Homeowners and small farms with solar panels, a high-voltage battery and a three-phase supply need one wall-hung hybrid solar inverter. It must link the panels, battery, public grid, a generator and the circuits that have to stay live in a power cut. It hangs outdoors or in a utility room. Two people lift it, but one may briefly hold it alone. An electrician connects it without touching live parts, and whatever wears in the weather must be replaceable without opening the sealed electronics. The householder reads and sets it from the front.

The panels arrive on four pairs of common 4 mm-pin solar plugs, and the battery on one pair of the storage-keyed kind. The battery has its own two-pole breaker. Three AC cables have cores up to 10 mm². A data logger plugs into a D-sub 9 port.

| Item | Target or limit |
|---|---|
| Volume | 50,000 a year |
| Factory cost | 900 euros at most |
| AC output | 12 kW, 230/400 V, 50 Hz |
| Solar | four strings, 1000 V, 13 A each |
| Battery | 160 to 700 V, 50 A; fault current 10 kA |
| Grid to backed-up circuits | 35 A a phase |
| Loss at full power | 400 W at most |
| Air | -30 to 50 °C; full power up to 40 °C |
| Protection | IP65; IEC 62109, with two breaks in series in each grid line |
| Space, with fittings and wall fixing, grips stowed, cables off | 500 wide, 750 high, 270 mm deep |
| Mass | 35 kg at most; each grip holds all of it |
| Noise | 60 dB(A) at 1 m at most |

## Design

## What the brief loads onto the unit

1. **Heat is the main load.** I budget 364 W at full power: 220 W in the semiconductors, 100 W in the chokes and 44 W elsewhere. I design for air at 45 °C, since a sunlit wall warms the air beside it.

2. **Currents.** Two strings share a tracker, so each solar path carries 26 A. The battery path carries 50 A. At 12 kW a phase carries 12,000 / (3 × 230) = 17.4 A, but the path from grid to backed-up circuits must carry 35 A. I size that path for 40 A.

3. **Weight.** At 30.9 kg, one grip may see 303 N. With the mass at mid-depth, 121 mm from the wall, the bracket's upper anchors share 303 × 121 / 155 = 237 N of pull. A lift can jerk, so grips and wall fixing must each hold four times the weight, 1200 N.

## Keeping 320 W away from the capacitors

4. **A sealed case in front, an air duct behind.** The case holds the electronics. Behind it, air rises through three fans, the heat sink and then the choke shells. Chokes inside the case would be simpler to wire. But even a case grown to the size limits has only about 0.69 m² of front and walls. At 5 W/m²K, 144 W would heat it by 42 K, to 87 °C around the capacitors. With the chokes outside, 44 W over the present 0.53 m² gives about 17 K.

5. **Fans rather than a fanless sink.** A fanless sink is quieter, but needs about 220 / (5 × 40) = 1.1 m² of widely spaced fins for the semiconductors alone. At 10 mm pitch, 36 fins 67 mm deep fit across the case, so they must be about 230 mm tall. There is room for that, but the chokes above would then sit in slow air already warmed by the semiconductors. With fans, 66 fins at 5.4 mm pitch give 2.0 m² on a base 363 × 228 mm. The gaps are 4.2 mm wide and 67 mm deep, so the sink is skived, not extruded.

6. **Fans that come out from below.** Three sealed 80 mm fans sit in a tray held by two screws, outside the sealed case. Their speed follows a thermistor among the hottest switches, which limits noise at part load. A fourth fan stirs the air inside.

7. **Separate transistors, not power modules.** Cost decides this. Twenty TO-247 devices lie on 1.5 mm alumina pads, two to a moulded clamp. Silicon carbide goes only where the whole link voltage is switched; the three AC legs use cheaper IGBTs. A MOSFET at about 58 W, through an estimated 0.42 K/W of pad and paste, has its back 24 K above the sink.

8. **Potted ring chokes.** Four DC and three AC chokes share three lengths of one finned aluminium extrusion. The AC wire is 2.6 mm thick: 17.4 A / 5.3 mm² = 3.3 A/mm². The DC winding has two wires of 2.2 mm: 26 / 7.6 = 3.4 A/mm². Polyurethane carries their heat to the shell and keeps out water.

## Staying dry with two doors

9. **A folded case, not a casting.** The case is 400 × 630 mm in 2 mm 5052 aluminium. A casting of that face, 0.25 m² at 40 MPa, needs about 10,000 kN of locking force and thicker walls. At 50,000 a year, blanking and folding dies pay. The price is welded corners and a leak test on every case.

10. **Two covers.** The electrician opens only the lower one. A 3 mm cross bar gives both a sealing land at their seam. Foam 5 mm thick is squeezed to 3.5 mm, or 30%, and collars on the nuts stop the covers there. There are 11 and 10 screws, no neighbours more than 150 mm apart. One unbroken film seals the screen, keys and lamps.

11. **The installer's cables enter from below.** The solar and battery plugs, glands, vent and logger port are all in the floor. The solar isolator and power button are on the left wall.

## Separating five circuits

12. **Twenty-one relays on one AC board.** Eight put two contacts in series in each grid line, neutral included. Four each serve the backup port, the generator and the inverter bridge. The last earths the neutral when the grid is off. With the bridge's own relays open, the grid can still feed the house after a solar or battery fault, but not after a link short, which takes the relay coils' 12 V; that needs a supply straight from the grid.

13. **Short heavy paths.** Four tinned copper bars, 12 × 2 mm, join the lower boards to the power board. The solar minus bar returns both trackers' current, 52 A, at 2.2 A/mm², and 4.0 beside the screw holes, where the terminals lie beneath it. The battery's plus line has a 63 A fuse that breaks 20 kA.

14. **Guards for the installer.** With the lower cover off, clear polycarbonate guards and a steel plate stand before the bars, fuse and AC screws.

## Hanging 31 kg

15. **The duct's sides are the hangers.** Two 3 mm aluminium rails close the duct and hook over the lips of a 2 mm steel wall bracket, so no separate frame is needed. The hooks' tips lean inward to find the 160 mm lips, and flared ears on the bracket guide the rails in below. A screw at each side locks the unit down. Two stainless bails fold against the side walls. With 1200 N on one, each leg bends under 600 N × 39 mm = 23.4 N m. That is 138 MPa in the 12 mm bar; 8 mm would see 465 MPa, and this steel yields at about 205. At the 3.1 mm pivot holes the same moment would give about 230 MPa; how much of it the posts' cheeks take must be worked out, or the bar thickened. The thicker bar leaves 88 mm between the legs, which is tight for a large hand in a thick glove, so the posts must move apart if a trial fails. The pull would also bend the case's 2 mm wall round the posts, so inside it a 2 mm stainless plate joins each pair. It is glued on, which keeps the stud holes sealed.

## Making it at 50,000 a year

- **Sheet parts:** pierced and blanked in one stroke; folds have an inside radius of one thickness, and the covers' pressed rims 1.5 mm.
- **Mouldings:** glass-filled PBT for terminals and collars, PPS for the hot clamps, pressed phenolic where solder heat arrives. Deep walls have draft, and most inside corners are rounded.
- **Foams, films and guards:** cut on steel-rule dies.
- **Choke shells:** sawn from the extrusion and tapped.
- **Bought:** semiconductors, capacitors, resistors, relays, fans, isolator, button, screen, connectors, glands, fuse and fasteners.

## Order of assembly

1. Weld the case, press in nuts and standoffs, and coat it.
2. Pot the chokes; screw the sink, shells and rails to the back.
3. Fit the floor and wall fittings.
4. Solder the semiconductors, held in their clamps, into the power board; lower it over the pads and tighten the clamps through it.
5. Fit the DC and AC boards, bars, isolator and power wiring.
6. Add the supply and control boards, inside fan, terminal plate and guards.
7. Fit the fan tray and covers, test, and hang.

## Check against the brief

| Target | Verdict |
|---|---|
| Volume | Not shown; the processes suit it, but welding, leak-test and assembly times must be worked out |
| Cost | Not costed, and still to be priced against the 900 euros; the folded case, separate transistors, shared choke extrusion and rails that double as hangers serve it |
| 12 kW AC | To be tested |
| Solar | Ratings met: isolator 32 A for 26 and connectors 39 A for 13, both 1000 V; heating to be tested |
| Battery | Ratings met: connectors and relay 70 A, fuse 63 A, 750 V and 20 kA, for 50 A, 700 V and 10 kA; heating to be tested |
| 35 A to the house | Relays rated 50 A; board heating to be tested |
| Loss | 364 W estimated; to be tested |
| Air temperatures | To be tested |
| IP65, IEC 62109 | To be tested; two relay contacts in each grid line: met |
| Space | Met: 449 × 681 × 242.5 mm, over knob, handle posts, glands and bracket, within 500 × 750 × 270 |
| Mass | To be tested; 30.9 kg budgeted |
| Grip and wall fixing, 1200 N | To be tested, with more load if the unit weighs over 30.9 kg, and any further stiffening added, before release; the bails' bar is sized by a sum, but its pivot holes, the slotted posts and the case's walls with their backing plates are not, and must be |
| Noise | To be tested |
| Connections | Met: four solar pairs, one battery pair, three M32 glands with M5 lug terminals in 13.5 mm bays for 10 mm² lugs, D-sub 9 |
| Reading and setting | Met: 3.5 in screen and four keys on the front |
| Access | Met for the outside fans, which change with the case shut. Missed for the plugs, glands, vent, power button and fan socket, whose nuts are inside, and for the isolator and the covers' gaskets: these must be made changeable from outside, unless the buyer exempts them. Live parts are guarded, but the AC terminals' guard comes off for wiring, so the inverter must be off, and the solar isolator, the battery's breaker and the AC breakers open first; the power button alone isolates nothing |

Trade-offs, some still open:

- The battery's minus line has no fuse here and relies on the battery's two-pole breaker; the buyer must confirm that this breaks 10 kA, or the line needs a fuse.
- Ten 470 µF capacitors, five in each half of the link, give 1175 µF, 2% under the 1200 µF I wanted; the ripple this leaves on the link is yet to be worked out.
- Changing the inside fan means opening the upper cover, beside the charged link and the isolator's live string terminals. With the isolator off, the solar plugs must be pulled, the battery and AC breakers opened and the link left for 15 minutes, then measured, before a hand goes in; the manual must say so. Without bleed resistors the link could stay charged for hours. One of 100 kΩ across each half brings it from 1000 V to 60 V in 100 kΩ × 2350 µF × ln(1000 / 60) = 661 s, or 13 minutes if the capacitors are 20% over their rating. The price is a standing loss of 850² / 200 kΩ = 3.6 W.

design.py (build123d, millimetres) builds the pieces and their assembly, and ends with product, the parts list, where each made piece names the folder of its shop programs. Its other words: bodies: what moves as one, the first standing still; joins: how the copies of a body hold; joints: a tree, each at 0 in the pose drawn; holds_by: the pair that keeps a setting, or hand, or load; stops: copies that meet at the end of a range; order: each copy with the way it comes from, and how far; show: about six seconds of the product at work; stands: false if it is held, hung or bolted down; mounted: what a wall, door or bench holds; yearly: how many are made in a year; spec: the ratings, loads, sizes and flows of such a product; drives: what moves each axis; tools: tool points with their payload; harnesses: wires and cables with their ends, holds and runs, cut to length. Part 1 of 5:

FILE: design.py
"""Wall-mounted three-phase hybrid solar inverter, 12 kW, for a high-voltage battery."""

from math import cos, radians, sin

from build123d import *


# Places on the front are (x, z), on the floor (x, y), on a side wall (y, z). The covers' face is y = 0.

# Covers
COVER_W, COVER_H, COVER_R, COVER_RIM, COVER_T = 408, 638, 20, 17, 2
COVER_BEND = 1.5
MID_Z, SEAM_Z, SEAM_GAP = 362, 295.5, 1.2
SCREW_X, SCREW_TOP, SCREW_BOTTOM, SEAM_TO_SCREW = 189, 665.5, 58.5, 10
SEAM_SCREW_X = (-SCREW_X, -60, 60, SCREW_X)
UPPER_SCREWS = [(x, SCREW_TOP) for x in (-150, 0, 150)] + [(s * SCREW_X, z) for z in (546.5, 426) for s in (-1, 1)] + [(x, SEAM_Z + SEAM_TO_SCREW) for x in SEAM_SCREW_X]
LOWER_SCREWS = [(x, SEAM_Z - SEAM_TO_SCREW) for x in SEAM_SCREW_X] + [(s * x, z) for x, z in ((SCREW_X, 172), (186, 61.5), (60, SCREW_BOTTOM)) for s in (-1, 1)]
COVER_SCREWS = UPPER_SCREWS + LOWER_SCREWS
COVER_HOLE, COVER_SINK = 6.5, 9
MOULD_R, CLAMP_R = 0.6, 1.5  # inside corners of the mouldings
CLEAR = {3: 3.4, 4: 4.5, 5: 5.5, 8: 9}  # clearance holes by thread

# Display
OVERLAY_Z, OVERLAY_D, OVERLAY_FLAT, OVERLAY_T = 434, 181, 65.5, 0.3
SCREEN_Z, SCREEN_W, SCREEN_H = 450.5, 77, 52
FACE_T = 0.2  # one unbroken film seals screen, lamps and keys
WINDOW_T, WINDOW_PLAY, WINDOW_R = 3, 0.5, 1.5  # the screen's cover lens, free in the cover's opening
SCREEN_GASKET, SCREEN_GASKET_T = (86, 59), 1.5  # foam between the screen's rim and the cover, squeezed 33%
LAMP_D, LAMP_PITCH, LAMP_Z = 4, 22.3, 488
LAMPS = [((i - 1.5) * LAMP_PITCH, LAMP_Z) for i in range(4)]
KEY_W, KEY_R, KEY_PLAY, KEY_TRAVEL, KEY_Z, KEY_DX, KEY_DZ = 12, 2, 0.2, 0.3, 401, 22.7, 12.7
KEYS = [(0, KEY_Z + KEY_DZ), (0, KEY_Z - KEY_DZ), (-KEY_DX, KEY_Z), (KEY_DX, KEY_Z)]
DISPLAY_Y, DISPLAY_BOARD = 10, (-60, 375, 60, 499)
DISPLAY_POSTS = [(x, z) for x in (-53, 53) for z in (383, 491)]
KEY_BASE_H, KEY_SLACK = 6, 0.1  # the caps end just under the film

# Case
CASE_W, CASE_H, CASE_R, CASE_T = 400, 630, 18, 2
FLANGE_Y, BACK_Y = 5.5, 139
CASE_DEEP = BACK_Y - FLANGE_Y
SIDE_X, FLOOR_Z, INNER_Y = CASE_W / 2, MID_Z - CASE_H / 2, BACK_Y - CASE_T
INNER_X, INNER_Z = SIDE_X - CASE_T, FLOOR_Z + CASE_T
FLANGE_LAND, OPENING_R = 10, 8  # the land runs from the screws to the openings, whose corners the gaskets round
WELD_GAP, BEND_RELIEF = 0.3, 2  # at the tub's corners; the welds fill both, and are not drawn
CROSS_BAR_T, CROSS_BAR_TONGUE = 3, (3, 6)
OPENING_X = SCREW_X - FLANGE_LAND
FLANGE_W = SIDE_X - OPENING_X
UPPER_OPENING = (-OPENING_X, SEAM_Z + SEAM_TO_SCREW + FLANGE_LAND, OPENING_X, SCREW_TOP - FLANGE_LAND)
LOWER_OPENING = (-OPENING_X, SCREW_BOTTOM + FLANGE_LAND, OPENING_X, SEAM_Z - SEAM_TO_SCREW - FLANGE_LAND)
CROSS_BAR_SCREWS = [(x, z) for x, z in COVER_SCREWS if abs(x) < OPENING_X and abs(z - SEAM_Z) == SEAM_TO_SCREW]
FLANGE_SCREWS = [place for place in COVER_SCREWS if place not in CROSS_BAR_SCREWS]
GASKET_INSET, FOAM_T, FOAM_GAP = 1, 5, FLANGE_Y - COVER_T  # stuck into the covers and squeezed 30%
THIN_FOAM_T, THIN_FOAM_GAP = 3, 2  # round the logger port, squeezed 33%
NUT_SHANK, NUT_COLLAR = 6, 8.5  # closed cover nuts
STANDOFF_D = {3: 5.4, 4: 7.1}  # blind clinch standoffs
POST_THREAD, STACK_THREAD, STUD_FOOT, STUD_L, TIE_H, LOCK_T, BITE = 6, 8, 1, 10, 5, 0.6, 0.09
CLINCH = {3: (4.2, 6.3, 1.5), 4: (5.4, 7.9, 2), 5: (6.4, 8.7, 2)}  # shank, body, height
CLINCH_SHANK_L, BLIND_NUT_DEEP, SEAL_WASHER_T = 0.9, 7, 1.2  # no screw hole leads water into the case
LUG_T = {4: 0.8, 5: 1, 8: 1.5}  # the tongues of ring lugs by their stud
# Joints that carry current or press on semiconductors are sprung. By thread: length, the plain washer across and thick, the spring washer thick
SEMS, FUSE_WASHER_T, FUSE_NUT_H = {4: (18, 9, 0.8, 1), 5: (10, 10, 1, 1.2)}, 2, 6.8

# Side walls
SWITCH_AT, SWITCH_BUSH, KNOB_LIFT = (77, 395), 16, 9
SWITCH_W, SWITCH_L, BUTTON_L = 46, 80, 22
SWITCH_POLES = [-165 + 13 * i for i in range(4)]
SWITCH_FLATS = 14.5  # on the bush and in its hole; they take the knob's torque
SWITCH_WAY, SWITCH_MOUTH, SWITCH_SCREW_D = 13, (13, 7, 1), 7  # terminals: in toward the front, out toward the rear
BUTTON_AT, BUTTON_D, BUTTON_BEZEL, BUTTON_H, BUTTON_CAP, BUTTON_TRAVEL = (96, 335), 22, 29, 6, 24, 2.5
HANDLE_Y, HANDLE_Z, HANDLE_SPAN, HANDLE_D, HANDLE_REACH, HANDLE_BEND = 101, 498, 100, 12, 39, 18
POST_D, POST_H, PIVOT_H, PIVOT_D, PIVOT_L, PIVOT_ROOM = 20, 16, 9.8, 3, 18, 6.8
HANDLE_POSTS = [HANDLE_Z - HANDLE_SPAN / 2, HANDLE_Z + HANDLE_SPAN / 2]
POST_SLOT, POST_CHAMFER = HANDLE_D + 0.6, 0.8
POST_STUD, PIVOT_KNURL = 10.5, 2.5  # the stud is M5
HANDLE_PLATE, HANDLE_PLATE_T, HANDLE_PLATE_DY = (30, 136), 2, 8  # inside the wall; it lies off the posts' line, clear of the tie mounts
HANDLE_RANGE = [-4.65, 96.9]
EARTH_SCREW_AT = (110, 92)  # right wall
WALL_STUDS = [(40, 420), (35, 90)]  # right wall, for the covers' earth leads
EARTH_TIES = [(y, z + 50) for y, z in WALL_STUDS]
COVER_STUDS = [(110, 490), (90, 110)]
ARC_SENSOR_AT, ARC_SENSOR_D, ARC_SENSOR_T, ARC_WINDOW, ARC_FOOT = (60, 298), 34, 12, 17, 2  # left wall, round the strings' plus leads
ARC_STUDS = [(ARC_SENSOR_AT[0] + s * 23, ARC_SENSOR_AT[1]) for s in (-1, 1)]
ARC_AXIS = ARC_FOOT + ARC_SENSOR_D / 2

# Floor
PV_X, PLUG_PITCH, PV_Y = -154, 30, [45 + 24 * i for i in range(4)]
BATTERY_X = -22.5
PLUS_PLUGS = [(PV_X, y) for y in PV_Y] + [(BATTERY_X, PV_Y[-1])]
MINUS_PLUGS = [(x + PLUG_PITCH, y) for x, y in PLUS_PLUGS]
PLUG_SHOULDER, PLUS_L = 13, 39
PLUG_THREAD, PLUG_TAIL, HOLE_PLAY = 12, 16, 0.3
# By thread: across flats, neck, then the heights of body, neck, cap's hexagon and dome, the mouth, and how far the sealing plug stands out
GLAND = {32: (40, 36, 8.5, 16.5, 36, 44, 29.5, 3), 25: (31.5, 28.5, 8.5, 14.5, 32, 40, 18, -1), 20: (27, 24, 7, 12.5, 27.5, 34.5, 14, -1)}
GLANDS = {32: [(-75, 88), (118, 106), (118, 50)], 25: [(-33, 45), (13, 45)], 20: [(-74, 42)]}
GLAND_THREAD, LOCKNUT_H = 11, 6
VENT_AT = (163, 112)
LOGGER_AT, LOGGER_W, LOGGER_L, LOGGER_T = (54.5, 80), 40, 80, 3
LOGGER_PORT, LOGGER_SPACER_D, LOGGER_STUD = (16, 72), 5, 9
LOGGER_SCREWS = [(x, y) for x in (-15, 15) for y in (-35, 35)]
LOGGER_PEGS, SOCKET_SCREWS = [(0, -30), (0, 30)], [(0, -12.5), (0, 12.5)]
SOCKET_HOLE, SOCKET_FLANGE, SOCKET_TAP, SOCKET_H = (10, 19, 2), 5, 4, 9.5  # the hole passes the shell of a D-sub 9 plug (IEC 60807-3)
LOGGER_Z = FLOOR_Z - THIN_FOAM_GAP

# Heat sink, skived
SINK_W, SINK_H, SINK_Z, SINK_BASE = 363, 228, 413, 12
FIN_T, FIN_PITCH, FIN_H, FINS = 1.2, 5.4, 67, 66  # the rails close the two outer channels
SINK_WINDOW = (295, 170)
GROOVE, GROOVE_R, GROOVE_W, GROOVE_DEEP = (326, 208), 12, 6, 3.4  # on its middle line
SINK_GASKET_W, SINK_GASKET_T = 5, 5  # sponge, squeezed 32% by 0.5 N a mm, under which the back stays flat
SINK_SCREWS = [(76.5 * i, SINK_Z + 46 * k) for i in range(-2, 3) for k in range(-2, 3) if 2 in (abs(i), abs(k))]
SINK_TAP, RAIL_TAP = 8, 11
THERMISTOR_AT, THERMISTOR_PASS = (-58, SINK_Z), (-30, SINK_Z)  # amid the hottest switches; its lead comes up through the power board

# Rails and wall bracket
RAIL_T, RAIL_TOP, RAIL_BOTTOM, DEPTH = 3, 678, SINK_Z - SINK_H / 2, 237
RAIL_X = SINK_W / 2 + RAIL_T
BRACKET_Y, WALL_Y, BRACKET_TOP, BRACKET_T, BRACKET_PLAY = 220, 242, 577, 2, 0.5
BRACKET_W, HOOK_Y = 2 * (RAIL_X + BRACKET_PLAY + BRACKET_T), BRACKET_Y + BRACKET_T
RECESS_Z, HOOK_LIFT = 367, 24
HOOK_THROAT = HOOK_Y + BRACKET_T  # clear of the inside of the lip's bend
HOOK_KNEE, HOOK_TIP, HOOK_ANGLE = BRACKET_TOP - 3, 20, 30  # the tips lean inward, and find the bracket from 11 aside
BRACKET_H, BRACKET_WINDOW, ANCHOR_SLOT = 180, (240, 100, 10), 18
BRACKET_LIP, BRACKET_LIP_L = 18, 160  # the lips enter the recess at any lift from 24 to 50
EAR_H, EAR_L, EAR_FLARE, EAR_ANGLE = 16, 18, 18, 35  # they funnel the rails in, and take the lock screws
BUFFER_Z, BUFFER_L, BUFFER_DEEP, BUFFER_T = 432, 21, 5, 1.5
RAIL_SCREW_Y, RAIL_SCREW_Z = BACK_Y + 6.5, [SINK_Z + 90 * k for k in (-1, 0, 1)]
FOOT_Z, FOOT_W, FOOT_SCREW_X, FOOT_SCREW_Z = 537, 24, 168, (562, 637)
ANCHORS, ANCHOR_L = [(x, z) for x in (-150, 150) for z in (422, 552)], 50
LOCK_AT, LOCK_HOLE = (210, BRACKET_TOP - BRACKET_H + EAR_H / 2), 5.5  # M4 at both sides, far below the hooks

# Fans
FAN_W, FAN_T, FAN_HOLES, FAN_HOLE_D, FAN_BORE, FAN_HUB = 80, 25, 71.5, 4.3, 77, 32
FAN_CORNERS = [(i * FAN_HOLES / 2, k * FAN_HOLES / 2) for i in (-1, 1) for k in (-1, 1)]
TRAY_Z, TRAY_T, TRAY_REAR, TRAY_EAR_Y, TRAY_EAR_Z, TRAY_SCREW_AT = 269, 1.5, 229, 206, 315, (223, 309)
TRAY_LIP, TRAY_LIP_L, TRAY_FRONT = 14, 352, BACK_Y + STUD_FOOT
TRAY_STUDS, TRAY_SLOT = [(x, TRAY_Z + 9) for x in (-163, 163)], (8, 5)  # on the case's back; they carry the front lip
TRAY_Y, TRAY_FANS = (TRAY_FRONT + TRAY_REAR) / 2, (-110, 0, 110)
GRILLE, GRILLE_W = [(4.75, 76), (14.25, 72), (23.75, 60), (33.25, 40)], 7  # each slot's place and length
FAN_PLATE = (128, 110)
FAN_SOCKET_AT, FAN_SOCKET_BUSH, FAN_SOCKET_H, REAR_TIES = (152, 89), 16, 13, [(70, 215), (140, 170)]
FAN_LEAD_HOLE, FAN_LEAD_AT = 8, (55, 154)
INNER_FAN_AT, FAN_POST_L, FAN_PLATE_T, GUARD_WIRE = (-28, 460), 60, 1.5, 1.6

# Potted chokes: solar at the left, battery in the middle, AC at the right
SHELL_X, SHELL_Z, SHELL_L, SHELL_W, SHELL_H = (-106, 0, 106), 604, 132, 104, 95
SHELL_BORE, SHELL_WALL, SHELL_AXIS, SHELL_FLANGE, SHELL_FIN = 76, 3, 44, 8, 2
SHELL_SCREWS = [(x, z) for x in (-47, 47) for z in (-45, 45)]
BOX_SCREWS = [(x + u, SHELL_Z + v) for x in SHELL_X for u, v in SHELL_SCREWS]
BACK_SCREWS = [(s * FOOT_SCREW_X, z) for s in (-1, 1) for z in FOOT_SCREW_Z]
SHELL_BOSS_R, END_T, END_TAP = 42.5, 1.5, 8
END_SCREWS = [(s * u, v) for u, v in ((43.5, SHELL_FLANGE / 2 + 0.5), (SHELL_BOSS_R * cos(radians(45)), SHELL_AXIS + SHELL_BOSS_R * sin(radians(45)))) for s in (-1, 1)]
CORE_OD, CORE_ID, AC_CORE_H, DC_CORE_H = 62, 32, 30, 50  # powder of permeability 60: AC FeSi, which keeps 63% of it at 126 Oe; DC sendust, which keeps 45% at 102
LEAD_GAP = (5, 16)  # bare core between the first and the last turn
WOUND_OD, WOUND_ID, WOUND_END = 70, 16, 5.5  # AC 60 turns of 2.6, DC 46 turns of 2 x 2.2, both 0.8 mH unloaded
SPACER_L, SPACER_W, SPACER_T = 60, 12, 2  # crosses at both faces of each choke, which let the resin by
AC_PITCH, DC_PITCH = (height + 2 * WOUND_END + SPACER_T for height in (AC_CORE_H, DC_CORE_H))
AC_CHOKES, AC_SPACERS = ([(SHELL_X[2], SHELL_Z + AC_PITCH * k) for k in row] for row in ((-1, 0, 1), (-1.5, -0.5, 0.5, 1.5)))
DC_CHOKES, DC_SPACERS = ([(x, SHELL_Z + DC_PITCH * k) for x in SHELL_X[:2] for k in row] for row in ((-0.5, 0.5), (-1, 0, 1)))
PAD_W, PAD_T, PAD_SQUEEZE = 8, 2, 0.3
PAD_V = SHELL_AXIS + WOUND_OD / 2 - PAD_SQUEEZE
LEAD_Z, LEAD_HOLE, LEAD_SEAL = 639, 30, (56, 40)
COLLAR_L, COLLAR_T, COLLAR_BORE, COLLAR_H = 2 * (SHELL_Z + SHELL_L / 2 - LEAD_Z), 2, 32, 5
COLLAR_GROOVE, COLLAR_PLAY, RESIN_LEVEL = 1.5, 0.3, 4.5  # the resin shuts the collar at any level from 3.5 to 8.5

# Boards, as (x0, z0, x1, z1)
BOARD_LIFT, HEAVY_T, LIGHT_T = 15, 2, 1.6
AC_T = 3  # the AC board has twice the copper, and stands on shorter standoffs
BOARD_R, BOARD_HOLE = 2, {3: 3.2, 4: 4.3}
BOARD_Y = BACK_Y - BOARD_LIFT
PARTS_Y = BOARD_Y - HEAVY_T
AC_LIFT = BACK_Y - PARTS_Y - AC_T
POWER_BOARD, DC_BOARD, AC_BOARD = (-170, 321, 170, 611), (-190, 109, -44, 309), (-38, 109, 190, 309)
CONTROL_BOARD, SUPPLY_BOARD, STACK_POST_L = (48, 327, 172, 499), (48, 505, 172, 589), 40
GRID_SUPPLY_BOARD, FAN_SPACER_L = (-110, 322, 36, 419), FAN_POST_L - STACK_POST_L - HEAVY_T
CONNECTION_BOARD, CONNECTION_LIFT, GUARD_POST_L, GUARD_T, GUARD_R = (-174, 152, -54, 239), 10, 25, 1.5, 4
INSULATOR_T, INSULATOR_HOLE = 0.5, 7.5  # sheets on the case's back
LOW_ROW, HIGH_ROW = SINK_Z - 78, SINK_Z + 78
FAN_POSTS = [(x, z) for z in (SINK_Z, HIGH_ROW) for x in (-84, 28)]
GRID_SUPPLY_SCREWS = [(x, LOW_ROW) for x in (-28, 28)]
GRID_SUPPLY_POSTS = GRID_SUPPLY_SCREWS + FAN_POSTS[:2]
STACK_X = (56, 138)
CONTROL_POSTS = [(x, z) for x in STACK_X for z in (LOW_ROW, HIGH_ROW)] + [(STACK_X[1], SINK_Z)]
SUPPLY_POSTS = [(x, z) for x in STACK_X for z in (513, 581)]
PLATE_POSTS = [(-169, 183), (-51, 183), (-110, 246.5), (169, 183)]
PLATE_REST = (33, 165)  # a fifth post, which takes the screwdriver's push on the terminal blocks
SINK_BOARD_SCREWS = [(-138, LOW_ROW), (-138, HIGH_ROW)]
TOP_BOARD_SCREWS = [(x, 602) for x in (-162, -62, 58, 162)]
DC_BOARD_SCREWS = [(-172, 248.5), (-50, 249)]
AC_BOARD_SCREWS = [(-31, 236), (95, 246), (142, 247)]
SHIELD_POSTS = [(-169, 114.5), (-121, 114.5), (-51, 116), (-31, 116), (95, 116)]  # the first two carry the fuse's shield
CONNECTION_POSTS = [(x, z) for x in (-169, -59) for z in (159, 234)]
JACKS = [(-155 + 17 * i, CONNECTION_BOARD[1] + 15.3) for i in range(4)]  # RJ45: battery, meter, two parallel
JACK_PEGS, JACK_PEG_D = [(s * 4.5 * 1.27, -6 * 1.27) for s in (-1, 1)], 3.2
SINK_POSTS, STACK_POSTS = SINK_BOARD_SCREWS + GRID_SUPPLY_SCREWS + FAN_POSTS + CONTROL_POSTS, CONTROL_POSTS + SUPPLY_POSTS
DC_STANDOFFS = DC_BOARD_SCREWS + SHIELD_POSTS[:3] + PLATE_POSTS[:3]
AC_STANDOFFS = AC_BOARD_SCREWS + SHIELD_POSTS[3:] + PLATE_POSTS[3:] + [PLATE_REST]
BOARD_SCREWS = SINK_BOARD_SCREWS + TOP_BOARD_SCREWS + DC_BOARD_SCREWS + AC_BOARD_SCREWS

# Semiconductors in TO-247, in clamped pairs. Columns from the left: solar, battery, L1, L2, L3
COLUMN_PITCH, ROW_DZ, PAIR_DX = 58.5, 34, 16.5
DEVICE_W, DEVICE_L, DEVICE_T, LEG_PITCH, LEG_OUT = 15.9, 21, 5, 5.45, 14.5
CERAMIC_W, CERAMIC_L, CERAMIC_T = 25, 32, 1.5  # 0.42 K/W with paste, and over 7 of creepage from a device's tab to the sink
CLAMP_WALL, CLAMP_T, CLAMP_SLEEVE, CLAMP_NOTCH, CLAMP_ACCESS = 2.2, 4, 7.4, 13, 10
CLAMP_LAND, CLAMP_LIFT, CLAMP_PLAY = 1, 0.5, 0.3  # straight at the parting line, clear of pads and sink, and round each device
CLAMP_SKIRT, CLAMP_POCKET = DEVICE_T - CLAMP_LIFT, (DEVICE_W + 2 * CLAMP_PLAY, DEVICE_L + 2 * CLAMP_PLAY)
CLAMPS = [(COLUMN_PITCH * i, SINK_Z + ROW_DZ * k, 90 - 90 * k) for i in range(-2, 3) for k in (1, -1)]
DEVICES = [(x + s * PAIR_DX, z, turn) for x, z, turn in CLAMPS for s in (-1, 1)]
DIODES, MOSFETS, IGBTS = DEVICES[:2], DEVICES[2:8], DEVICES[8:]  # silicon carbide where the whole link is switched
FILM_T, FILM_PLAY, FILM_HOLE, FILM_SLOT = 0.25, 0.7, 8.3, (32, 10, 3)  # it carries the pads, and three posts locate it
FILM = (4 * COLUMN_PITCH + 2 * PAIR_DX + CERAMIC_W, 2 * ROW_DZ + CERAMIC_L, CLAMP_R)
FILM_WINDOW = (DEVICE_W + 2 * FILM_PLAY, DEVICE_L + 2 * FILM_PLAY, FILM_PLAY)
FILM_POSTS, FILM_SLOT_X = [p for p in SINK_POSTS if p[1] == SINK_Z], THERMISTOR_AT[0] + (FILM_SLOT[0] - FILM_SLOT[1]) / 2

# Large parts on the boards
LINK_CAPACITORS = [(-135 + 38 * i, z) for z in (530, 568) for i in range(5)]
BLEED_RESISTORS, BLEED_LIFT = [(97, 532), (97, 560)], 8  # one across each half of the link
FILM_CAPACITORS = [(124, 258, 270), (124, 291, 90), (177, 242, 270)]
RELAY_BANKS, RELAY_PITCH, RELAY_ROW = [(-28, 275), (112, 141)], 18, 16  # two rows a bank, coil to coil
RELAY_SETS = [(0, range(4), [1]), (0, range(4), [-1]), (1, (0, 1), (1, -1)), (1, (2, 3), (1, -1)), (0, (4, 5), (-1, 1))]  # bank, columns and rows of grid A, grid B, backup, generator, inverter
AC_RELAYS = [(RELAY_BANKS[n][0] + RELAY_PITCH * i, RELAY_BANKS[n][1] + RELAY_ROW * k, 90 - 90 * k) for n, columns, rows in RELAY_SETS for k in rows for i in columns]
AC_RELAYS += [(181.5, 205, 180)]  # the last ties the neutral to earth while the grid is off
FILTERS = [(-145, 141), (-77, 225), (1, 141), (65, 141)]  # solar, battery, grid, backup
FILTER_W, FILTER_LEG, FILTER_H, FILTER_EDGE, FILTER_CORNER = 52, 10, 24, 4, 3  # over the core's case, whose round edges stretch the enamel by 27%
FILTER_WALL, FILTER_PLAY, FILTER_DRAFT = 1, 0.2, 0.6
FILTER_TURNS, FILTER_BUILD, HEADER_D, HEADER_T = 5, 3.2, 60, 2
FILTER_BARRIER = (40.5, 2.4, FILTER_H + 2 * FILTER_BUILD)  # a cross between the windings, which stand 6.8 apart
BATTERY_RELAY_AT, FUSE_AT, FUSE_SPAN, FUSE_SEAT, FUSE_TAG = (-58, 154), (-96, 153), 61, 12, 1.5
FUSE_STUDS = [(FUSE_AT[0], FUSE_AT[1] + s * FUSE_SPAN / 2) for s in (-1, 1)]
BAR_X, BAR_SPAN, BAR_W, BAR_T = (-114, -90, -54, 95), 70, 12, 2  # solar minus, battery plus, battery minus, neutral
BAR_ROW = LOW_ROW - BAR_SPAN
SENSOR_AT = (BAR_X[1], 292)
TERMINAL_W, TERMINAL_H = 10, 12  # M5 board terminals
SHROUD_T, SHROUD_H, SHROUD_WEB_H, SHROUD_REACH, SHROUD_PLAY = 1.4, 19, 8, 11, 0.1
LUG_Y = PARTS_Y - TERMINAL_H

# The two supply boards' flyback transformers on ETD 34 cores (IEC 63093-6), their axes along x
FLYBACK_AT, GRID_FLYBACK_AT, FLYBACK_AXIS, FLYBACK_GAP = (111, 547), (-16, 372), 18, 0.7
ETD_W, ETD_L, ETD_LEG, ETD_WINDOW, ETD_DEEP = 34.2, 17.3, 10.8, 26.3, 12.1
FORMER_BORE, FORMER_TUBE, FORMER_FLANGE, FORMER_ROOM = 11.3, 13.4, 25.4, 21
FORMER_RAIL, FORMER_ROWS, FORMER_PITCH = (6, 38), 25.4, 5.08
PRIMARY_D, SECONDARY_D, BIAS_D = 16.6, 20, 21.4  # each winding's outside, with its tape

# Wiring compartment
PLATE_POST_L, PLATE_X, PLATE_Z, PLATE_STEP, PLATE_TOP, PLATE_LIP = 50, 176, 147, (-44, 229), 257, 10
PLATE_Y, PLATE_T, FUSE_ACCESS = PARTS_Y - PLATE_POST_L, 2, 21  # with the guard off, a socket slackens the fuse's upper nut through connection board and plate
BLOCK_X, BLOCK_Z, POLE_PITCH = (-8, 59, 126), 172, 15  # grid, backup, generator
BLOCK_W, BLOCK_L, BLOCK_DECK, BLOCK_H, BLOCK_WALL = 63, 40, 12, 27, 2
BOSS_D, WELL_D, WELL_DEEP, LINK_PILOT = 6, 6, 4.5, 8
BLOCK_SCREWS, TAPPING_PILOT = [(x + s * POLE_PITCH, BLOCK_Z) for x in BLOCK_X for s in (-1, 1)], 2.4
BLOCK_GUARD, BLOCK_GUARD_POSTS = (220, 48), [(BLOCK_X[1] + s * 105, BLOCK_Z) for s in (-1, 1)]
# Guard and shield close the compartment off from the power circuits, and pass its opening
GUARD_X, GUARD_TOP, GUARD_LIP, GUARD_Z, GUARD_STEP = OPENING_X - 1, LOWER_OPENING[3] - 1, 27, 172, (-52, 197)
GUARD_LIP_X = GUARD_X - OPENING_R / 2
GUARD_POSTS = [(-169, 250), (-51, 250), (-46, 205), (169, 222)]
TERMINATOR_AT, TERMINATOR_HOLE = (-115, 182), 8  # a pen sets the parallel bus's switch through the guard
SHIELD_ROOT, SHIELD_TOP, SHIELD_FLOOR, SHIELD_SIDE, SHIELD_NOTCH = DC_BOARD[1], PLATE_Z - 0.5, 55, 37, (11, 38)  # notches for the battery's leads
SHIELD_SEAM, SHIELD_GAP = -84, 1  # left of it the fuse has a shield of its own, which no AC cable crosses
SHIELD_VENT, SHIELD_VENTS = (24, 4), [(10 * i, 22) for i in range(-3, 17)]  # in the floor, for the air that rises along the AC board
PORT_SENSORS, PORT_SENSOR, PORT_WINDOW, PORT_AXIS = [(x - POLE_PITCH / 2, 215) for x in BLOCK_X[1:]], (50, 24, 31), 11, 21  # backup and generator
PORT_SENSOR_FEET = [(s * 20, 0) for s in (-1, 1)]
PORT_SENSOR_SCREWS = [(x + u, z + v) for x, z in PORT_SENSORS for u, v in PORT_SENSOR_FEET]
PLATE_STANDOFFS = CONNECTION_POSTS + GUARD_POSTS + BLOCK_GUARD_POSTS
PLATE_R, PLATE_HOLES = 4, ((PLATE_POSTS, CLEAR[4]), (PLATE_STANDOFFS, STANDOFF_D[3]), (BLOCK_SCREWS + PORT_SENSOR_SCREWS, CLEAR[3]), (FUSE_STUDS[1:], FUSE_ACCESS))
POLES = [(i - 1.5) * POLE_PITCH for i in range(4)]
POLE_X = [x + p for x in BLOCK_X for p in POLES]
LINK_L, LINK_W, LINK_T, LINK_SPAN = 34, 10, 6, 22
LINK_Y = PLATE_Y - PLATE_T - BLOCK_DECK
EARTH_AT, EARTH_L, EARTH_W, EARTH_T, EARTH_PITCH = (62, 89), 86, 10, 6, 12
EARTH_WAYS = [(EARTH_AT[0] + EARTH_PITCH * i, EARTH_AT[1]) for i in range(-2, 3)]
EARTH_FEET = [(EARTH_AT[0] + EARTH_PITCH * i, EARTH_AT[1]) for i in (-3, 3)]
BACK_STANDOFFS = TOP_BOARD_SCREWS + SUPPLY_POSTS + DC_STANDOFFS + EARTH_FEET

# Board terminals for ring lugs
SOLAR_LUG_PITCH, AC_LUG_PITCH = 18.5, 17  # 8.5 of air at 1000 V and 7 at 400 V
CHOKE_LUGS = [(x, 599) for x in (-126, -106, -30, -10, 10, 30, 86, 106, 126)]  # two solar, four battery, three AC
SOLAR_IN_LUGS = [(-181.5 + SOLAR_LUG_PITCH * i, 232) for i in range(4)]
SOLAR_OUT_LUGS = [(x, BAR_ROW) for x, z in SOLAR_IN_LUGS[:2]]
BATTERY_LUG = (-70, 123)
PHASE_LUGS = [(144 + AC_LUG_PITCH * i, BAR_ROW) for i in range(3)]
PORT_LUGS = [(POLE_X[0] + AC_LUG_PITCH * i, 202) for i in range(len(POLE_X))]
POWER_TERMINALS = CHOKE_LUGS + [(x, LOW_ROW) for x in BAR_X]
DC_TERMINALS = SOLAR_IN_LUGS + SOLAR_OUT_LUGS + [BATTERY_LUG] + [(x, BAR_ROW) for x in BAR_X[:3]]
AC_TERMINALS = PHASE_LUGS + PORT_LUGS + [(BAR_X[3], BAR_ROW)]
TERMINALS = POWER_TERMINALS + DC_TERMINALS + AC_TERMINALS
SHROUDED_LUGS = SOLAR_IN_LUGS + SOLAR_OUT_LUGS + PHASE_LUGS + PORT_LUGS
LUGS = CHOKE_LUGS + [BATTERY_LUG] + SHROUDED_LUGS
DRIVER_NOTCH, NOTCHED_LUGS = 11, [(x, z) for x, z in LUGS if abs(x) + TERMINAL_W / 2 > OPENING_X]  # the flanges let their screws and the driver by
WALL_TIES = [(60, 160), (60, 235), (120, 590), (120, 480), (120, 370)]  # on both side walls


def grid(dx, dy):
    return [(i * dx / 2, k * dy / 2) for i in (-1, 1) for k in (-1, 1)]


# Solder pins of the large parts: diameter and places about the part's middle. Holes are PIN_PLAY larger
PIN_PLAY, PIN_L = 0.3, 3.5
PINS = {
    "device": (1.3, [(i * LEG_PITCH, -LEG_OUT) for i in (-1, 0, 1)]),
    "link capacitor": (1.7, [(-5, 0), (5, 0)]),
    "film capacitor": (1, [(-13.75, 0), (13.75, 0)]),
    "bleed resistor": (0.8, [(-12.7, 0), (12.7, 0)]),
    "ac relay": (1.7, [(-6, -12), (6, -12), *((x, y) for y in (3, 12) for x in (-3, 3))]),
    "battery relay": (2.2, [(x, y) for y in (-13, 8, 13) for x in (-9, 9)]),
    "header": (3, [(27 * cos(radians(a + b)), 27 * sin(radians(a + b))) for a in range(0, 360, 90) for b in (-25, 25)]),
    "terminal": (1.5, grid(7.5, 7.5)),
    "fuse stud": (1.5, grid(12, 12) + grid(4, 12)),
    "sensor": (0.7, [(2.54 * (i - 1.5), 0) for i in range(4)]),
    "key": (0.8, grid(12.5, 5)),
    "screen": (0.7, [(-39, 2.54 * (i - 6.5)) for i in range(14)]),
    "former": (1, [(s * FORMER_ROWS / 2, FORMER_PITCH * i) for s, row in ((-1, (-3, -1, 2, 3)), (1, (3, 2, 1, -1, -2, -3))) for i in row]),
}
# Their cases: length, width and height
CASES = {
    "film capacitor": (32, 22, 37),
    "ac relay": (16, 30, 27),
    "battery relay": (26, 34, 38),
    "terminal": (TERMINAL_W, TERMINAL_W, TERMINAL_H),
    "fuse stud": (16, 16, FUSE_SEAT),
    "sensor": (30, 14, 24),
    "key": (15, 15, KEY_BASE_H),
    "screen": (84, 57, DISPLAY_Y - WINDOW_T),
}
CAN_D, CAN_H = 35, 55  # link capacitors


# Placing: the piece's +z points to the front, rear, left, right or down.
def front(x, y, z, turn=0):
    return Plane((x, y, z), (1, 0, 0), (0, -1, 0)).location * Rot(0, 0, turn)


def rear(x, y, z, turn=0):
    return Plane((x, y, z), (-1, 0, 0), (0, 1, 0)).location * Rot(0, 0, turn)


def side(s, x, y, z, turn=0):
    return Plane((s * x, y, z), (0, s, 0), (s, 0, 0)).location * Rot(0, 0, turn)


def down(x, y, z, turn=0):
    return Plane((x, y, z), (1, 0, 0), (0, 0, -1)).location * Rot(0, 0, turn)


def about(points, centre=(0, MID_Z)):
    return [(p[0] - centre[0], p[1] - centre[1]) for p in points]


def around(centres, offsets):
    return [(c[0] + u, c[1] + v) for c in centres for u, v in offsets]


def middle(box):
    return (box[0] + box[2]) / 2, (box[1] + box[3]) / 2


def extent(box):
    return box[2] - box[0], box[3] - box[1]


RISE = (Align.CENTER, Align.CENTER, Align.MIN)
HANG = (Align.CENTER, Align.CENTER, Align.MAX)
STAND = (Align.CENTER, Align.MIN)
CORNER = (Align.MIN, Align.MIN)
CUT = Mode.SUBTRACT


# ---------------------------------------------------------------- Case and covers


def switch_bush(play=0):
    with BuildSketch(mode=Mode.PRIVATE) as section:
        Circle((SWITCH_BUSH + play) / 2)
        Rectangle(SWITCH_FLATS + play, 2 * SWITCH_BUSH, mode=Mode.INTERSECT)
    return section.sketch


def floor_holes():
    """Gland holes M32, M25 and M20, panel holes M12, and the logger plate's clinch nuts."""
    holes = [(x, y, thread + HOLE_PLAY) for thread, places in GLANDS.items() for x, y in places]
    holes += [(x, y, PLUG_THREAD + HOLE_PLAY) for x, y in PLUS_PLUGS + MINUS_PLUGS + [VENT_AT]]
    return holes + [(x, y, CLINCH[3][0]) for x, y in around([LOGGER_AT], LOGGER_SCREWS)]


def side_holes(s):
    """Handle posts on both sides; the button's 22 mm hole at the left, the earth screw at the right."""
    holes = [(HANDLE_Y, z, CLEAR[5]) for z in HANDLE_POSTS]
    if s > 0:
        return holes + [(*EARTH_SCREW_AT, CLINCH[5][0])]
    return holes + [(*BUTTON_AT, BUTTON_D + 0.4)]


def back_holes():
    holes = [(x, z, CLEAR[4]) for x, z in SINK_SCREWS + BOX_SCREWS + BACK_SCREWS] + [(x, z, STANDOFF_D[4]) for x, z in BACK_STANDOFFS + AC_STANDOFFS]
    return holes + [(x, LEAD_Z, LEAD_HOLE) for x in SHELL_X] + [(*FAN_SOCKET_AT, FAN_SOCKET_BUSH + HOLE_PLAY)]


def tub_section(span, flange_w):
    """The back, two walls and their flanges, bent at a radius of one thickness."""
    with BuildSketch(mode=Mode.PRIVATE) as section:
        with Locations((0, CASE_DEEP / 2)):
            RectangleRounded(span, CASE_DEEP, 2 * CASE_T)
            RectangleRounded(span - 2 * CASE_T, CASE_DEEP - 2 * CASE_T, CASE_T, mode=CUT)
            Rectangle(span - 2 * flange_w, CASE_DEEP, align=STAND, mode=CUT)
    return section.sketch


def tub_flat():
    """What lies flat between the walls' bends, cut to fit the round corners."""
    inset = CASE_T + WELD_GAP
    with BuildSketch(mode=Mode.PRIVATE) as flat:
        Rectangle(CASE_W - 4 * CASE_T, CASE_H - 4 * CASE_T)
        RectangleRounded(CASE_W - 2 * inset, CASE_H - 2 * inset, CASE_R - inset, mode=Mode.INTERSECT)
    return flat.sketch


def side_flanges():
    """They run on into the corners. Notches take the cross bar's tongues, and let a screwdriver by."""
    flat, (reach, wide) = tub_flat(), CROSS_BAR_TONGUE
    with BuildSketch(mode=Mode.PRIVATE) as flanges:
        add(flat)
        Rectangle(2 * OPENING_X, CASE_H, mode=CUT)
        with Locations((0, SEAM_Z - MID_Z)):
            RectangleRounded(2 * (OPENING_X + reach), wide + WELD_GAP, 1, mode=CUT)
        with Locations(about([(x - DRIVER_NOTCH * x / abs(x), z) for x, z in NOTCHED_LUGS])):
            SlotOverall(3 * DRIVER_NOTCH, DRIVER_NOTCH, mode=CUT)
    return flanges.sketch


def make_case_tub():
    """Back, walls and the covers' sealing flanges, folded from one blank. The side walls' ends are rolled round the corners and welded. The back's outer face is z = 0."""
    t, straight, switch_hole = CASE_T, CASE_H / 2 - CASE_R, switch_bush(HOLE_PLAY)
    sides, ends = Plane.XZ * tub_section(CASE_W, 2 * t), Plane.YZ * tub_section(CASE_H, FLANGE_W)
    back, flanges = tub_flat(), Pos(0, 0, CASE_DEEP - t) * side_flanges()
    with BuildPart() as tub:
        extrude(sides, amount=straight, both=True)
        extrude(ends, amount=OPENING_X - WELD_GAP, both=True)
        extrude(back, amount=t)
        extrude(flanges, amount=t)
        for start, root in ((2 * t, straight), (t + WELD_GAP, straight + BEND_RELIEF)):
            with BuildSketch(Plane.XY.offset(start)):
                RectangleRounded(CASE_W, CASE_H, CASE_R)
                RectangleRounded(CASE_W - 2 * t, CASE_H - 2 * t, CASE_R - t, mode=CUT)
                Rectangle(2 * OPENING_X, CASE_H, mode=CUT)
                Rectangle(CASE_W, 2 * root, mode=CUT)
            extrude(amount=CASE_DEEP - 2 * start)
        with BuildSketch():
            with Locations((0, SINK_Z - MID_Z)):
                RectangleRounded(*SINK_WINDOW, 4)
            for x, z, d in back_holes():
                with Locations((x, z - MID_Z)):
                    Circle(d / 2)
        extrude(amount=t, mode=CUT)
        with BuildSketch(Plane.XY.offset(CASE_DEEP)):
            with Locations(about(FLANGE_SCREWS)):
                Circle(NUT_SHANK / 2)
        extrude(amount=-t, mode=CUT)
        with BuildSketch(Plane.XZ.offset(CASE_H / 2)):
            for x, y, d in floor_holes():
                with Locations((x, BACK_Y - y)):
                    Circle(d / 2)
            with Locations((LOGGER_AT[0], BACK_Y - LOGGER_AT[1])):
                RectangleRounded(*LOGGER_PORT, 3)
        extrude(amount=-t, mode=CUT)
        for s in (-1, 1):
            with BuildSketch(Plane.YZ.offset(s * SIDE_X)):
                for y, z, d in side_holes(s):
                    with Locations((z - MID_Z, BACK_Y - y)):
                        Circle(d / 2)
            extrude(amount=-s * t, mode=CUT)
        with BuildSketch(Plane.YZ.offset(-SIDE_X)):
            with Locations((SWITCH_AT[1] - MID_Z, BACK_Y - SWITCH_AT[0])):
                add(switch_hole, rotation=90)
        extrude(amount=t, mode=CUT)
    return tub.part


def cross_bar_outline():
    (reach, wide), length = CROSS_BAR_TONGUE, 2 * OPENING_X - WELD_GAP
    with BuildSketch(mode=Mode.PRIVATE) as outline:
        Rectangle(length, UPPER_OPENING[1] - LOWER_OPENING[3])
        RectangleRounded(length + 2 * reach, wide, CROSS_BAR_T / 2)
    return outline.sketch


def make_cross_bar():
    """The sealing land under the covers' seam. Its tongues find their place in the flanges' notches."""
    outline = cross_bar_outline()
    with BuildPart() as bar:
        extrude(outline, amount=CROSS_BAR_T)
        with Locations(about(CROSS_BAR_SCREWS, (0, SEAM_Z))):
            Hole(NUT_SHANK / 2)
    return bar.part


def cover_pan(way, screws):
    """A pan with a rim on three sides, open toward the seam; way is 1 above the seam and -1 below. Its face is z = 0."""
    with BuildPart() as pan:
        with BuildSketch():
            RectangleRounded(COVER_W, COVER_H, COVER_R)
        extrude(amount=-COVER_RIM)
        fillet(pan.edges().group_by(Axis.Z)[-1], COVER_BEND + COVER_T)
        offset(amount=-COVER_T, openings=pan.faces().sort_by(Axis.Z)[0])
        split(bisect_by=Plane((0, SEAM_Z - MID_Z + way * SEAM_GAP / 2, 0), z_dir=(0, way, 0)))
        with Locations(about(screws)):
            CounterSinkHole(COVER_HOLE / 2, COVER_SINK / 2, COVER_T, 90)
    return pan.part


def make_upper_cover():
    pan = cover_pan(1, UPPER_SCREWS)
    with BuildPart() as cover:
        add(pan)
        with BuildSketch():
            with Locations((0, SCREEN_Z - MID_Z)):
                RectangleRounded(SCREEN_W, SCREEN_H, WINDOW_R)
            with Locations(about(KEYS)):
                RectangleRounded(KEY_W + 2 * KEY_PLAY, KEY_W + 2 * KEY_PLAY, KEY_R + KEY_PLAY)
            with Locations(about(LAMPS)):
                Circle(LAMP_D / 2)
            with Locations(about(DISPLAY_POSTS)):
                Circle(STANDOFF_D[3] / 2)
        extrude(amount=-COVER_T, mode=CUT)
    return cover.part


def make_wiring_cover():
    return cover_pan(-1, LOWER_SCREWS)


def cover_gasket(way, opening, screws):
    with BuildPart() as gasket:
        with BuildSketch():
            RectangleRounded(CASE_W - 2 * GASKET_INSET, CASE_H - 2 * GASKET_INSET, CASE_R - GASKET_INSET)
            with Locations(about([middle(opening)])):
                RectangleRounded(*extent(opening), OPENING_R, mode=CUT)
            with Locations(about(screws)):
                Circle(COVER_SINK / 2, mode=CUT)
        extrude(amount=FOAM_T)
        split(bisect_by=Plane((0, SEAM_Z - MID_Z, 0), z_dir=(0, way, 0)))
    return gasket.part


def make_upper_gasket():
    return cover_gasket(1, UPPER_OPENING, UPPER_SCREWS)


def make_lower_gasket():
    return cover_gasket(-1, LOWER_OPENING, LOWER_SCREWS)


def panel_outline():
    with BuildSketch(mode=Mode.PRIVATE) as outline:
        Circle(OVERLAY_D / 2)
        with Locations((0, -OVERLAY_FLAT)):
            Rectangle(OVERLAY_D, OVERLAY_D, align=(Align.CENTER, Align.MAX), mode=CUT)
    return outline.sketch


def make_face_film():
    """The panel's unbroken face; keys and screen are pressed through it."""
    outline = panel_outline()
    with BuildPart() as film:
        extrude(outline, amount=FACE_T)
    return film.part


def make_overlay():
    """The adhesive layer that bonds the film to the cover, and leaves it free over screen, lamps and keys."""
    centre, outline = (0, OVERLAY_Z), panel_outline()
    with BuildPart() as overlay:
        with BuildSketch():
            add(outline)
            with Locations((0, SCREEN_Z - OVERLAY_Z)):
                RectangleRounded(SCREEN_W, SCREEN_H, WINDOW_R, mode=CUT)
            with Locations(about(KEYS, centre)):
                RectangleRounded(KEY_W + 2 * KEY_PLAY, KEY_W + 2 * KEY_PLAY, KEY_R + KEY_PLAY, mode=CUT)
            with Locations(about(LAMPS, centre)):
                Circle(LAMP_D / 2, mode=CUT)
        extrude(amount=OVERLAY_T)
    return overlay.part


def make_window():
    """Bonded to the screen over its whole face, so that it spreads a push."""
    with BuildPart() as window:
        with BuildSketch():
            RectangleRounded(SCREEN_W - 2 * WINDOW_PLAY, SCREEN_H - 2 * WINDOW_PLAY, WINDOW_R)
        extrude(amount=WINDOW_T)
    return window.part


def make_screen_gasket():
    """Stuck into the cover; the screen's rim presses into it, and touches no metal."""
    with BuildPart() as gasket:
        with BuildSketch():
            RectangleRounded(*SCREEN_GASKET, WINDOW_R)
            RectangleRounded(SCREEN_W, SCREEN_H, WINDOW_R, mode=CUT)
        extrude(amount=SCREEN_GASKET_T)
    return gasket.part


def make_handle_bar():
    """A folding bail. Its pivot is the y axis, and the chamfered ends swing clear inside the posts."""
    half, tail = HANDLE_SPAN / 2, HANDLE_D / 2
    with BuildPart() as bar:
        with BuildLine():
            FilletPolyline((tail, -half), (-HANDLE_REACH, -half), (-HANDLE_REACH, half), (tail, half), radius=HANDLE_BEND)
        with BuildSketch(Plane((tail, -half, 0), z_dir=(-1, 0, 0))):
            Circle(HANDLE_D / 2)
        sweep()
        chamfer(bar.edges().filter_by(GeomType.CIRCLE).group_by(Axis.X)[-1], 0.3 * HANDLE_D)
        Cylinder((PIVOT_D + 0.1) / 2, 2 * HANDLE_SPAN, rotation=(90, 0, 0), mode=CUT)
    return bar.part


def make_handle_post():
    """The slot's floor stops the folded bail, its round end the raised one."""
    with BuildPart() as post:
        Cylinder(POST_D / 2, POST_H, align=RISE)
        chamfer(post.edges().sort_by(Axis.Z)[-1], POST_CHAMFER)
        Cylinder(2.5, POST_STUD, align=HANG)
        chamfer(post.edges().sort_by(Axis.Z)[0], 0.5)
        with BuildSketch(Plane.XY.offset(PIVOT_H - PIVOT_ROOM)):
            with Locations((PIVOT_ROOM - POST_D, 0)):
                SlotOverall(2 * POST_D, POST_SLOT)
        extrude(amount=POST_H, mode=CUT)
        with Locations((0, 0, PIVOT_H)):
            Cylinder(PIVOT_D / 2, 2 * POST_D, rotation=(90, 0, 0), mode=CUT)
    return post.part


def make_handle_plate():
    """Spreads the pull of a bail's two posts over the wall. The glue under it seals their holes."""
    with BuildPart() as plate:
        with BuildSketch():
            RectangleRounded(*HANDLE_PLATE, 4)
            with Locations([(HANDLE_PLATE_DY, z - HANDLE_Z) for z in HANDLE_POSTS]):
                Circle(CLEAR[5] / 2, mode=CUT)
        extrude(amount=HANDLE_PLATE_T)
    return plate.part


def make_logger_plate():
    with BuildPart() as plate:
        with BuildSketch():
            RectangleRounded(LOGGER_W, LOGGER_L, 4)
            RectangleRounded(*SOCKET_HOLE, mode=CUT)
            for places, d in ((LOGGER_SCREWS + SOCKET_SCREWS, CLEAR[3]), (LOGGER_PEGS, 4)):
                with Locations(places):
                    Circle(d / 2, mode=CUT)
        extrude(amount=LOGGER_T)
    return plate.part

def make_logger_gasket():
    with BuildPart() as gasket:
        with BuildSketch():
            RectangleRounded(LOGGER_W, LOGGER_L, 4)
            RectangleRounded(*LOGGER_PORT, 3, mode=CUT)
            with Locations(LOGGER_SCREWS):
                Circle(LOGGER_SPACER_D / 2, mode=CUT)
        extrude(amount=THIN_FOAM_T)
    return gasket.part


# ---------------------------------------------------------------- Cooling and hanging


def gasket_ring(width):
    with BuildSketch(mode=Mode.PRIVATE) as ring:
        RectangleRounded(GROOVE[0] + width, GROOVE[1] + width, GROOVE_R + width / 2)
        RectangleRounded(GROOVE[0] - width, GROOVE[1] - width, GROOVE_R - width / 2, mode=CUT)
    return ring.sketch


def make_heat_sink():
    """The semiconductors' face is z = 0; the fins run along y, with the air."""
    centre, groove = (0, SINK_Z), gasket_ring(GROOVE_W)
    with BuildPart() as sink:
        Box(SINK_W, SINK_H, SINK_BASE, align=HANG)
        extrude(groove, amount=-GROOVE_DEEP, mode=CUT)
        with Locations(about(SINK_SCREWS + SINK_POSTS + CLAMPS + [THERMISTOR_AT], centre)):
            Cylinder(2, SINK_TAP, align=HANG, mode=CUT)
        for s in (-1, 1):
            with BuildSketch(Plane.YZ.offset(s * SINK_W / 2)):
                with Locations([(z - SINK_Z, BACK_Y - RAIL_SCREW_Y) for z in RAIL_SCREW_Z]):
                    Circle(2.5)
            extrude(amount=-s * RAIL_TAP, mode=CUT)
        with BuildSketch(Plane.XY.offset(-SINK_BASE)):
            with GridLocations(FIN_PITCH, 0, FINS, 1):
                Rectangle(FIN_T, SINK_H)
        extrude(amount=-FIN_H)
    return sink.part


def make_sink_gasket():
    ring = gasket_ring(SINK_GASKET_W)
    with BuildPart() as gasket:
        extrude(ring, amount=SINK_GASKET_T)
    return gasket.part


def rail_outline(tip=()):
    """The rail's side, as (y, z), with the hook's root and the recess for the bracket. The weight draws the hook against the lip's back, and the play lies in front."""
    recess, edge, bend = BRACKET_Y - BUFFER_T, BACK_Y + 0.5, BACK_Y + 2 * RAIL_T
    return [(edge, RAIL_BOTTOM), (DEPTH, RAIL_BOTTOM), (DEPTH, RECESS_Z), (recess, RECESS_Z), (recess, BRACKET_TOP), (HOOK_THROAT, BRACKET_TOP), (HOOK_THROAT, HOOK_KNEE), *tip,
            (DEPTH, HOOK_KNEE), (DEPTH, RAIL_TOP), (bend, RAIL_TOP), (bend, FOOT_Z), (bend + 2, FOOT_Z), (bend + 2, FOOT_Z - 5), (edge, FOOT_Z - 5)]


def hook_tip(root):
    """From the end of its bend downward; the chamfer draws it behind the lip."""
    return [(HOOK_THROAT, root), (HOOK_Y, root - 4), (HOOK_Y, root - HOOK_TIP + 6), (HOOK_Y + 4, root - HOOK_TIP), (DEPTH, root - HOOK_TIP), (DEPTH, root)]


def make_right_rail():
    """Side of the air duct, and hanger. Its origin is the outer corner of its foot, level with the sink's middle."""
    origin, knee = (BACK_Y, SINK_Z), Axis((-2 * RAIL_T, 0, HOOK_KNEE - SINK_Z), (0, 1, 0))
    with BuildPart() as rail:
        with BuildSketch(Plane.YZ):
            Polygon(*about(rail_outline(), origin), align=None)
            with Locations(about([(RAIL_SCREW_Y, z) for z in RAIL_SCREW_Z], origin)):
                Circle(CLEAR[5] / 2, mode=CUT)
            with Locations(about([TRAY_SCREW_AT, LOCK_AT], origin)):
                Circle(CLINCH[4][0] / 2, mode=CUT)
        extrude(amount=-RAIL_T)
        with BuildSketch(Plane(knee.position)):
            with Locations((RAIL_T, HOOK_THROAT - BACK_Y)):
                Rectangle(RAIL_T, DEPTH - HOOK_THROAT, align=CORNER)
        revolve(axis=knee, revolution_arc=HOOK_ANGLE)
        with BuildSketch(Plane(Pos(knee.position) * Rot(0, HOOK_ANGLE, 0) * Plane.YZ.offset(RAIL_T).location)):
            Polygon(*about(hook_tip(SINK_Z), origin), align=None)
        extrude(amount=RAIL_T)
        with BuildSketch(Plane.XY.offset(FOOT_Z - SINK_Z)):
            with Locations((-2 * RAIL_T, 2 * RAIL_T)):
                Circle(2 * RAIL_T)
                Circle(RAIL_T, mode=CUT)
                Rectangle(2 * RAIL_T, 2 * RAIL_T, align=(Align.MIN, Align.MAX), mode=Mode.INTERSECT)
            with Locations((-FOOT_W, 0)):
                Rectangle(FOOT_W - 2 * RAIL_T, RAIL_T, align=CORNER)
        extrude(amount=RAIL_TOP - FOOT_Z)
        with BuildSketch(Plane.XZ):
            with Locations([(FOOT_SCREW_X - RAIL_X, z - SINK_Z) for z in FOOT_SCREW_Z]):
                Circle(CLINCH[4][0] / 2)
        extrude(amount=-RAIL_T, mode=CUT)
    return rail.part


def make_left_rail():
    right = make_right_rail()
    with BuildPart() as rail:
        mirror(right, Plane.YZ)
    return rail.part


def make_rail_buffer():
    """Edge trim, by which the rail leans on the bracket."""
    with BuildPart() as buffer:
        with BuildSketch():
            RectangleRounded(RAIL_T + 2 * BUFFER_T, BUFFER_DEEP, 0.6, align=(Align.CENTER, Align.MAX))
            with Locations((0, -BUFFER_T)):
                Rectangle(RAIL_T, BUFFER_DEEP, align=(Align.CENTER, Align.MAX), mode=CUT)
        extrude(amount=BUFFER_L / 2, both=True)
    return buffer.part


def make_wall_bracket():
    """A C section with its back on the wall; the hooks hang on its lips, and under these two flared ears lie beside the rails. Its origin is midway between the lips' tops."""
    deep, t = WALL_Y - BRACKET_Y, BRACKET_T
    knee = Vector((BRACKET_W - t) / 2, -EAR_L)
    with BuildPart() as bracket:
        with BuildSketch():
            with Locations((0, deep / 2)):
                RectangleRounded(BRACKET_W, deep, 2 * t)
                RectangleRounded(BRACKET_W - 2 * t, deep - 2 * t, t, mode=CUT)
            Rectangle(BRACKET_W - 2 * BRACKET_LIP, deep, mode=CUT)
        extrude(amount=-BRACKET_H)
        with Locations((0, 0, -BRACKET_LIP_L)):
            Box(BRACKET_W, 4 * t, BRACKET_H, align=HANG, mode=CUT)
        with BuildSketch(Plane.XY.offset(-BRACKET_H)):
            with BuildLine():
                FilletPolyline((knee.X, 2 * t), knee, knee + Vector(0, -EAR_FLARE).rotate(Axis.Z, EAR_ANGLE), radius=1.5 * t)
            trace(line_width=t)
        mirror(extrude(amount=EAR_H, dir=(0, 0, 1)), Plane.YZ)
        with BuildSketch(Plane.XZ.offset(-deep)):
            with Locations((0, -BRACKET_H / 2)):
                RectangleRounded(*BRACKET_WINDOW)
            with Locations(about(ANCHORS, (0, BRACKET_TOP))):
                SlotOverall(ANCHOR_SLOT, CLEAR[8])
        extrude(amount=t, mode=CUT)
        with BuildSketch(Plane.YZ):
            with Locations(about([LOCK_AT], (BRACKET_Y, BRACKET_TOP))):
                Circle(LOCK_HOLE / 2)
        extrude(amount=BRACKET_W / 2, both=True, mode=CUT)
    return bracket.part


def channel(width, height, t):
    """The section of a U of sheet, bent at a radius of its thickness, standing on y = 0."""
    with BuildSketch(mode=Mode.PRIVATE) as section:
        with Locations((0, height)):
            RectangleRounded(width, 2 * height, 2 * t)
            RectangleRounded(width - 2 * t, 2 * height - 2 * t, t, mode=CUT)
            Rectangle(width, height, align=STAND, mode=CUT)
    return section.sketch
